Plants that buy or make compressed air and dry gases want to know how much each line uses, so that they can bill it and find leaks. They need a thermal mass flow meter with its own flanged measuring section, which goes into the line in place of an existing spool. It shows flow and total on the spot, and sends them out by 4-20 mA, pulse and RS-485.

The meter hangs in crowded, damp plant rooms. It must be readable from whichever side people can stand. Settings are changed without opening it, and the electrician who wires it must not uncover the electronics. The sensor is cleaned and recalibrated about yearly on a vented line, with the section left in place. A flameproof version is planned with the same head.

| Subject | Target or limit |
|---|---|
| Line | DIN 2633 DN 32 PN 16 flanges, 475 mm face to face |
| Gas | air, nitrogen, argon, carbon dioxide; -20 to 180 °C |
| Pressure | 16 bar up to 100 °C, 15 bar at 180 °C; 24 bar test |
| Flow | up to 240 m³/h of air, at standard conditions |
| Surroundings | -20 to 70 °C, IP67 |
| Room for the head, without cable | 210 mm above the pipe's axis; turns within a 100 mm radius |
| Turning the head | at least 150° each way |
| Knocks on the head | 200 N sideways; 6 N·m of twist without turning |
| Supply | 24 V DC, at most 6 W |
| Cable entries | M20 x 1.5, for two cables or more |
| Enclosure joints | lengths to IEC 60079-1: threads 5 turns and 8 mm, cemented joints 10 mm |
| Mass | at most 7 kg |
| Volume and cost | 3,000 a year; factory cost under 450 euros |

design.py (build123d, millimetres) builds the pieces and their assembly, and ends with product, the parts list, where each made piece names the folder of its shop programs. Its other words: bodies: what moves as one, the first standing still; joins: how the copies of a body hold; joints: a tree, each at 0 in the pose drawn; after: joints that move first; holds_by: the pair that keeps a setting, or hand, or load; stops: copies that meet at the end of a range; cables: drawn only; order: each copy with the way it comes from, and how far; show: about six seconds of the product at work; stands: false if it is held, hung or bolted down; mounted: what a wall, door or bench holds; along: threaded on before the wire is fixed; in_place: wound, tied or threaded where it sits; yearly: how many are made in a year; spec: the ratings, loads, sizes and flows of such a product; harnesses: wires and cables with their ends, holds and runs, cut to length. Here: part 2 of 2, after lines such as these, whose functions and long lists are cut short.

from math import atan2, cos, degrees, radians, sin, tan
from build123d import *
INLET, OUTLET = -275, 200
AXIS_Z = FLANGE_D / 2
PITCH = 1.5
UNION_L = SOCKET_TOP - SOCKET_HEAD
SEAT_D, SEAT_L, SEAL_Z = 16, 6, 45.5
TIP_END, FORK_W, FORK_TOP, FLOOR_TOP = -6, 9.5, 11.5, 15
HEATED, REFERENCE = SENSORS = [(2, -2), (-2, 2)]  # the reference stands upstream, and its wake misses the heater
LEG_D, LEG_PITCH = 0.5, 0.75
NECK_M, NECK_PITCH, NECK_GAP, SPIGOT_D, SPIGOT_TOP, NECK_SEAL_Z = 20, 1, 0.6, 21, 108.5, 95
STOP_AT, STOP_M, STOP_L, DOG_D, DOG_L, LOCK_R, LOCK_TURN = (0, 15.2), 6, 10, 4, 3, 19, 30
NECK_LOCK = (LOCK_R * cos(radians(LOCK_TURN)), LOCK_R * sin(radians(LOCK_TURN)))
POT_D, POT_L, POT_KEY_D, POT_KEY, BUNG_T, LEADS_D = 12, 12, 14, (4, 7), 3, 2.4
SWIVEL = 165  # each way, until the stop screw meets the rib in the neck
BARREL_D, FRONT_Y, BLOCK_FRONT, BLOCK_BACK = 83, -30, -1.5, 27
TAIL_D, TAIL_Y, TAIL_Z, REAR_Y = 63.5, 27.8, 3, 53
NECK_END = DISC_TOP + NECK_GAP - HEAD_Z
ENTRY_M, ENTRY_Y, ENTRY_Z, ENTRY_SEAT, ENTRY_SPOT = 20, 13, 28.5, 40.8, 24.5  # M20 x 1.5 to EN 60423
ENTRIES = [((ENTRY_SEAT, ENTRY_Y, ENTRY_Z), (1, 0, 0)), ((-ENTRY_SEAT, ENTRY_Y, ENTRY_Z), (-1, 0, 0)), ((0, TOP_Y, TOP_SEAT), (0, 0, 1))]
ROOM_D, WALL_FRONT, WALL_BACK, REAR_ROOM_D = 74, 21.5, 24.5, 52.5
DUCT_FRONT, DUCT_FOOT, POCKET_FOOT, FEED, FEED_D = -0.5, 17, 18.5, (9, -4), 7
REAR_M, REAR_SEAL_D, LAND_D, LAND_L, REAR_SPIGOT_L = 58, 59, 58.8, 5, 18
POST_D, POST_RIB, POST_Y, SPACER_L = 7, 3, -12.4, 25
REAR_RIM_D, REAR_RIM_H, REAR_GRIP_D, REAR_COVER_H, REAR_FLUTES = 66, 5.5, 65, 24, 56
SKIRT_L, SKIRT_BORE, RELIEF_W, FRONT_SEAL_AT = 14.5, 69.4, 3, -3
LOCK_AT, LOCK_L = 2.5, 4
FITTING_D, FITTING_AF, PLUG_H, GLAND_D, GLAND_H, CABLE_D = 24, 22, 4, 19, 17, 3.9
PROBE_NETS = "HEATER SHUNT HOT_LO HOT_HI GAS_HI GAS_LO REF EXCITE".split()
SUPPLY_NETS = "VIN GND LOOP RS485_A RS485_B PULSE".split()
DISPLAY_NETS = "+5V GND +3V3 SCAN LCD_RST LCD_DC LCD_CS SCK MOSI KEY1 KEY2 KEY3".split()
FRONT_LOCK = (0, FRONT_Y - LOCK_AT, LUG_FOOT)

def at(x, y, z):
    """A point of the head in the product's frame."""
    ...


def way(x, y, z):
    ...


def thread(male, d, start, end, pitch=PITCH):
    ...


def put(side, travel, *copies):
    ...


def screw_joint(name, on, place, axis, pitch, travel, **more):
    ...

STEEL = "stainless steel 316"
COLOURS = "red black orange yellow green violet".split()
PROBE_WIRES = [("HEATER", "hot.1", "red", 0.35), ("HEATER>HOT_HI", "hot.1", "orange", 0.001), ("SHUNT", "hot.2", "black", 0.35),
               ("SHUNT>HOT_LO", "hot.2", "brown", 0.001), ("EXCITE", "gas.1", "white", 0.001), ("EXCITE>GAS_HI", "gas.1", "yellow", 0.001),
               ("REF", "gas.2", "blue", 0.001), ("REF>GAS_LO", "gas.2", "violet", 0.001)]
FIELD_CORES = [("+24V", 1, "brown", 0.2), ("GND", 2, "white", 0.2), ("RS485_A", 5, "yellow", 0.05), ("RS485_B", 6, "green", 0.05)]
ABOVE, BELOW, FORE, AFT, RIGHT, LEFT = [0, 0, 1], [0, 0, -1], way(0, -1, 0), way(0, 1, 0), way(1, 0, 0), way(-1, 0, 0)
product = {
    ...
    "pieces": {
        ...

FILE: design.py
        "Entry seal": {"bought": "sealing washer for M20, 24 x 20 x 1", "material": "rubber NBR", "finish": "black rubber", "grams": 0.2},
        "Spacer": {"bought": "hexagon spacer M3 x 25, male and female", "material": "brass", "finish": "nickel", "grams": 5,
                   "threads": [thread(True, 3, 0, -8, 0.5), thread(False, 3, SPACER_L, SPACER_L - 8, 0.5)]},
        "Process O-ring": {"bought": "ORING 12.5x2", "material": "rubber FKM"},
        "Neck O-ring": {"bought": "ORING 17x2", "material": "rubber FKM"},
        "Front O-ring": {"bought": "ORING 73x2", "material": "rubber NBR"},
        "Rear O-ring": {"bought": "ORING 55x2", "material": "rubber NBR"},
        "Key pin": {"bought": "grooved pin DIN 1473, 3 x 12", "material": STEEL, "finish": "stainless steel", "grams": 0.7},
        "Stop screw": {"bought": "dog-point set screw ISO 4028 M6 x 10, thread lock", "material": STEEL, "finish": "stainless steel", "grams": 1.3,
                       "threads": [thread(True, STOP_M, 0, DOG_L - STOP_L, 1)]},
        "Neck screw": {"bought": "ISO4026 M4x8", "material": STEEL},
        "Cover lock screw": {"bought": "ISO4026 M3x4", "material": STEEL},
        "Board screw": {"bought": "ISO7045 M3x8"},  # these and the spacers go in with thread locker
        "Earth screw": {"bought": "ISO7045 M4x6", "material": STEEL},
        "Earth washer": {"bought": "toothed lock washer DIN 6797 A for M4", "material": STEEL, "finish": "stainless steel", "grams": 0.1},
    },
    "bodies": {
        "section": ["Pipe-1"],
        "union nut": ["Union nut-1"],
        "head": ["Housing-1", "Bung-2", "Wall potting-1", "Terminal board-1", "Main board-1", "Display board-1", "Display-1", "Bezel-1",
                 "Cable gland-1", "Blanking plug-1", "Top plug-1", "Rear O-ring-1",
                 *[f"{name}-{n + 1}" for name, count in (("Spacer", 4), ("Board screw", 6), ("Earth washer", 2), ("Earth screw", 2), ("Entry seal", 3))
                   for n in range(count)]],
        "neck lock": ["Neck screw-1"],
        "front lock": ["Cover lock screw-1"],
        "front cover": ["Front cover-1", "Front O-ring-1", "Window cement-1", "Window-1", "Window ring-1"],
        "rear cover": ["Rear cover-1", "Rating plate-1"],
        "rear lock": ["Cover lock screw-2"],
    },
    "joins": [
        *[[copy, "Pipe-1", "weld"] for copy in ("Flange-1", "Flange-2", "Branch socket-1")],  # TIG through the wall, purged with argon
        ["Parking socket-1", "Pipe-1", "weld"],  # TIG, on the outside only
        *[[copy, "Probe tip-1", "weld"] for copy in ("Sheath-1", "Sheath-2", "Probe stem-1")],  # laser; the sheaths are pressed in flush first
        ["Neck adapter-1", "Probe stem-1", "weld"],  # laser
        ["Key pin-1", "Probe stem-1", "press"],
        # The ring is screwed home into the wet cement, which locks it.
        *[["Window cement-1", copy, "glue"] for copy in ("Front cover-1", "Window-1", "Window ring-1")],
        ["Heated resistor-1", "Sheath-1", "glue"], ["Reference resistor-1", "Sheath-2", "glue"],  # ceramic cement
        ["Lead potting-1", "Neck adapter-1", "glue"], ["Wall potting-1", "Housing-1", "glue"],
        ["Display-1", "Display board-1", "glue"], ["Rating plate-1", "Rear cover-1", "glue"],  # double-sided tape
    ],
    "joints": [
        # Off its thread the nut stays on the stem, and lifts out with probe and head; the probe counts with the section
        screw_joint("union nut", "section", [0, 0, AXIS_Z + SEAL_Z], ABOVE, PITCH, UNION_L),  # 30 Nm, with anti-seize
        # The neck's thread keeps the head on, the stop screw limits it, and only the neck screw is slackened to turn it.
        {"name": "swivel", "type": "screw", "on": "section", "moves": "head", "at": at(0, 0, NECK_END), "axis": ABOVE, "pitch": NECK_PITCH,
         "range": [-SWIVEL, SWIVEL], "after": {"neck lock": 360}, "holds_by": ["Neck screw-1", "Housing-1"]},
        screw_joint("neck lock", "section", at(*NECK_LOCK, NECK_END), BELOW, 0.7, 8),
        screw_joint("front lock", "head", at(*FRONT_LOCK), BELOW, 0.5, 8),
        screw_joint("front cover", "head", at(0, FRONT_Y, 0), FORE, PITCH, SKIRT_L, after={"front lock": 360}),
        screw_joint("rear cover", "head", at(0, REAR_Y, TAIL_Z), AFT, PITCH, REAR_SPIGOT_L, after={"rear lock": 720}),
        screw_joint("rear lock", "rear cover", at(0, REAR_Y + LOCK_AT, TAIL_Z - REAR_RIM_D / 2), BELOW, 0.5, LOCK_L),
    ],
    "stops": [{"joint": "swivel", "at": end, "between": ["Housing-1", "Stop screw-1"]} for end in (-SWIVEL, SWIVEL)],
    "order": [  # threaded pieces are screwed on, and the O-rings are stretched on
        {"put": ["Pipe-1"]},
        put([-1, 0, 0], 20, "Flange-1"), put([1, 0, 0], 20, "Flange-2"), put(ABOVE, 20, "Branch socket-1"),
        put([0, -1, 0], 20, "Parking socket-1"),
        {"group": "closure", "steps": [{"put": ["Branch plug-1"]}, put([0, 1, 0], 10, "Process O-ring-2")]},
        put([0, -1, 0], 20, "@closure"), put([0, -1, 0], 25, "Union nut-2"),
        {"group": "sensor", "steps": [
            {"put": ["Probe tip-1"]}, put(ABOVE, 25, "Sheath-1", "Sheath-2"), put(ABOVE, 25, "Heated resistor-1", "Reference resistor-1")]},
        {"group": "probe", "steps": [
            {"put": ["Probe stem-1"]},
            put(BELOW, 45, "Key pin-1"), put(ABOVE, 30, "Union nut-1"), put(ABOVE, 15, "Neck adapter-1"), put(BELOW, 10, "@sensor"),
            put(ABOVE, 20, "Bung-1"), {"put": ["Lead potting-1"], "in_place": "poured"},
            put(BELOW, 65, "Process O-ring-1"), put(ABOVE, 20, "Neck O-ring-1")]},
        put(ABOVE, 70, "@probe"),
        {"group": "potted housing", "steps": [{"put": ["Housing-1"]}, put(FORE, 60, "Bung-2"), {"put": ["Wall potting-1"], "in_place": "poured"}]},
        put(ABOVE, 25, "@potted housing"), put(BELOW, 12, "Stop screw-1"), put(BELOW, 12, "Neck screw-1"),
        put(AFT, 35, "Terminal board-1"), put(AFT, 40, "Board screw-1", "Board screw-2"),
        put(AFT, 35, "Earth washer-1"), put(AFT, 40, "Earth screw-1"), put(RIGHT, 20, "Earth washer-2"), put(RIGHT, 25, "Earth screw-2"),
        put(FORE, 35, "Main board-1"), put(FORE, 35, *[f"Spacer-{n}" for n in (1, 2, 3, 4)]),
        {"group": "panel", "steps": [{"put": ["Bezel-1"]}, put(AFT, 10, "Display-1"), put(AFT, 10, "Display board-1")]},
        put(FORE, 20, "@panel"), put(FORE, 15, *[f"Board screw-{n}" for n in (3, 4, 5, 6)]),
        put(RIGHT, 10, "Entry seal-1"), put(RIGHT, 15, "Cable gland-1"),
        put(LEFT, 10, "Entry seal-2"), put(LEFT, 15, "Blanking plug-1"),
        put(ABOVE, 10, "Entry seal-3"), put(ABOVE, 20, "Top plug-1"),
        {"group": "glazed cover", "steps": [
            {"put": ["Front cover-1"]}, put(AFT, 40, "Window-1"), {"put": ["Window cement-1"], "in_place": "poured"},
            put(AFT, 40, "Window ring-1"), put(AFT, 40, "Front O-ring-1")]},
        put(FORE, 30, "@glazed cover"), put(BELOW, 12, "Cover lock screw-1"),
        put(AFT, 20, "Rear O-ring-1"), put(AFT, 25, "Rear cover-1"), put(BELOW, 10, "Cover lock screw-2"), put(AFT, 10, "Rating plate-1"),
    ],
    "harnesses": [
        # Each resistor has four leads: a current and a sense lead are welded to each leg. Where wires cross a potting,
        # their PTFE is etched and a 4 mm window is bared and tinned solid, so that the resin seals on the metal.
        {"name": "Probe leads", "after": "Bung-1",
         "ends": {**{end: {"on": copy, "by": "lead", "at": [*place, AXIS_Z + FLOOR_TOP], "out": ABOVE, "row": [1, 0, 0], "pitch": LEG_PITCH}
                     for end, copy, place in (("hot", "Heated resistor-1", HEATED), ("gas", "Reference resistor-1", REFERENCE))},
                  "main": {"board": "Main board-1", "ref": "J2", "after": "Spacer-1", "fitted_in_place": True}},
         "holds": {"fork": {"at": [0, 0, AXIS_Z + FLOOR_TOP + 20], "along": ABOVE},
                   "resin": {"by": "Lead potting-1", "at": [0, 0, AXIS_Z + SPIGOT_TOP - POT_L / 2], "along": ABOVE, "after": "Lead potting-1"},
                   "tie": {"tie": "Spacer-3", "at": at(12.8, -24, -24), "along": FORE, "after": "Spacer-3"}},  # keeps them off the turning cover
         "runs": [["hot", 21, "fork"], ["gas", 21, "fork"],
                  ["fork", 69, "resin", 64, at(-2, 1, -20), at(0, -6, -20), at(4, -13, -29), "tie", 30, at(7, -33, -22), "main"]],
         "wires": [[net, leg, f"main.{PROBE_NETS.index(net.split('>')[-1]) + 1}", f"AWG30 PTFE {colour}", amps] for net, leg, colour, amps in PROBE_WIRES]},
        {"name": "Feedthrough", "after": "Bung-2",
         "ends": {"rear": {"board": "Terminal board-1", "ref": "J2", "after": "Board screw-1"},
                  "main": {"board": "Main board-1", "ref": "J1", "after": "Spacer-1", "fitted_in_place": True}},
         "holds": {"resin": {"by": "Wall potting-1", "at": at(FEED[0], WALL_FRONT - BUNG_T - POT_L / 2, FEED[1]), "along": FORE, "after": "Wall potting-1"}},
         "runs": [["rear", 66, at(9, 59, -11), at(11, 50, -16), at(11, 39, -15), at(9, 28, -4), "resin",
                   68, at(18, -3, -2), at(30, -12, 0), at(30, -23, 0), at(24, -30, 0), "main"]],
         "wires": [[net, f"rear.{n}", f"main.{n}", f"AWG28 PTFE {colour}", 0.3] for n, (net, colour) in enumerate(zip(SUPPLY_NETS, COLOURS), 1)]},
        {"name": "Display lead", "after": "Spacer-1",  # it is the same either way round
         "ends": {"main": {"board": "Main board-1", "ref": "J3"}, "panel": {"board": "Display board-1", "ref": "J1"}},
         "runs": [["main", 66, at(0, -17, 28), at(-6, -23, 22), at(-6, -26, 8), at(4, -28, 10), at(4, -30, 22), at(0, -35, 28), "panel"]],
         "wires": [[net, f"main.{n}", f"panel.{len(DISPLAY_NETS) + 1 - n}", "AWG30 silicone black", 0.1] for n, net in enumerate(DISPLAY_NETS, 1)]},
        # The plant's cable, cut short, brings supply and Modbus; loop and contact take a second one in a plugged entry
        {"name": "Field cable", "after": "Top plug-1",
         "ends": {"terminals": {"board": "Terminal board-1", "ref": "J1"},
                  "strip": {"on": "Cable gland-1", "by": "strip", "at": at(ENTRY_SEAT - 12, ENTRY_Y, ENTRY_Z), "along": RIGHT},
                  "plant": {"by": "open", "at": [10, 180, CABLE_D / 2], "out": [0.5, -0.87, 0]}},
         "holds": {"gland": {"by": "Cable gland-1", "at": at(ENTRY_SEAT + 10, ENTRY_Y, ENTRY_Z), "along": RIGHT}},
         "runs": [["terminals", 60, at(0, 36, 22.5), at(4, 20, 22.5), at(14, 14, 27), "strip", 22, "gland", 400,
                   [84, 0, 218], [100, 8, 178], [102, 20, 125], [92, 34, 78], [70, 70, 30], [40, 125, 5], "plant"]],
         "wires": [[net, f"terminals.{pin}", f"strip.{n}", f"0.14 mm2 {colour}", amps] for n, (net, pin, colour, amps) in enumerate(FIELD_CORES, 1)],
         "cables": [{"kind": "4x0.14 cable", "d": CABLE_D, "from": "strip", "to": "plant",
                     "cores": [[net, str(n), str(n), colour, amps] for n, (net, _, colour, amps) in enumerate(FIELD_CORES, 1)]}]},
    ],
    "show": [{"move": {"neck lock": 360}, "seconds": 0.3}, {"move": {"swivel": 100}, "seconds": 1.2}, {"move": {"swivel": -80}, "seconds": 1.8},
             {"move": {"swivel": 0}, "seconds": 1}, {"move": {"neck lock": 0}, "seconds": 0.3}, {"light": True, "seconds": 1.6}],
    "stands": False,
    "mounted": ["Flange-1", "Flange-2"],
    "spec": {
        # PN 16 holds up to 100 C, and about 15 bar at 180 C
        "size": [OUTLET - INLET, None, None], "grams": 6000, "bar": 16, "range_c": [-20, 180], "celsius": [-20, 70],
        "volts": 24, "watts": 5, "ip": 67,
        "mates": [["Flange-1", "DIN 2633 DN 32 PN 16 flange", [INLET, 0, AXIS_Z], [-1, 0, 0]],
                  ["Flange-2", "DIN 2633 DN 32 PN 16 flange", [OUTLET, 0, AXIS_Z], [1, 0, 0]],
                  *[["Housing-1", "M20x1.5", at(*place), way(*out)] for place, out in ENTRIES]],
        "wetted": ["Pipe-1", "Flange-1", "Flange-2", "Branch socket-1", "Probe stem-1", "Probe tip-1", "Sheath-1", "Sheath-2", "Process O-ring-1"],
        "meets": ["compressed air", "N2", "Ar", "CO2"],
        "flows": [{"of": "air", "bar": 16, "in": [INLET + 2, 0, AXIS_Z], "out": [OUTLET - 2, 0, AXIS_Z]}],
        "loads": [{"in": "Pipe-1", "bar": 16}, {"on": "Housing-1", "newtons": 200, "way": LEFT, "at": at(BARREL_D / 2, 0, 0)},
                  {"joint": "swivel", "newton_metres": 6}],
    },
}
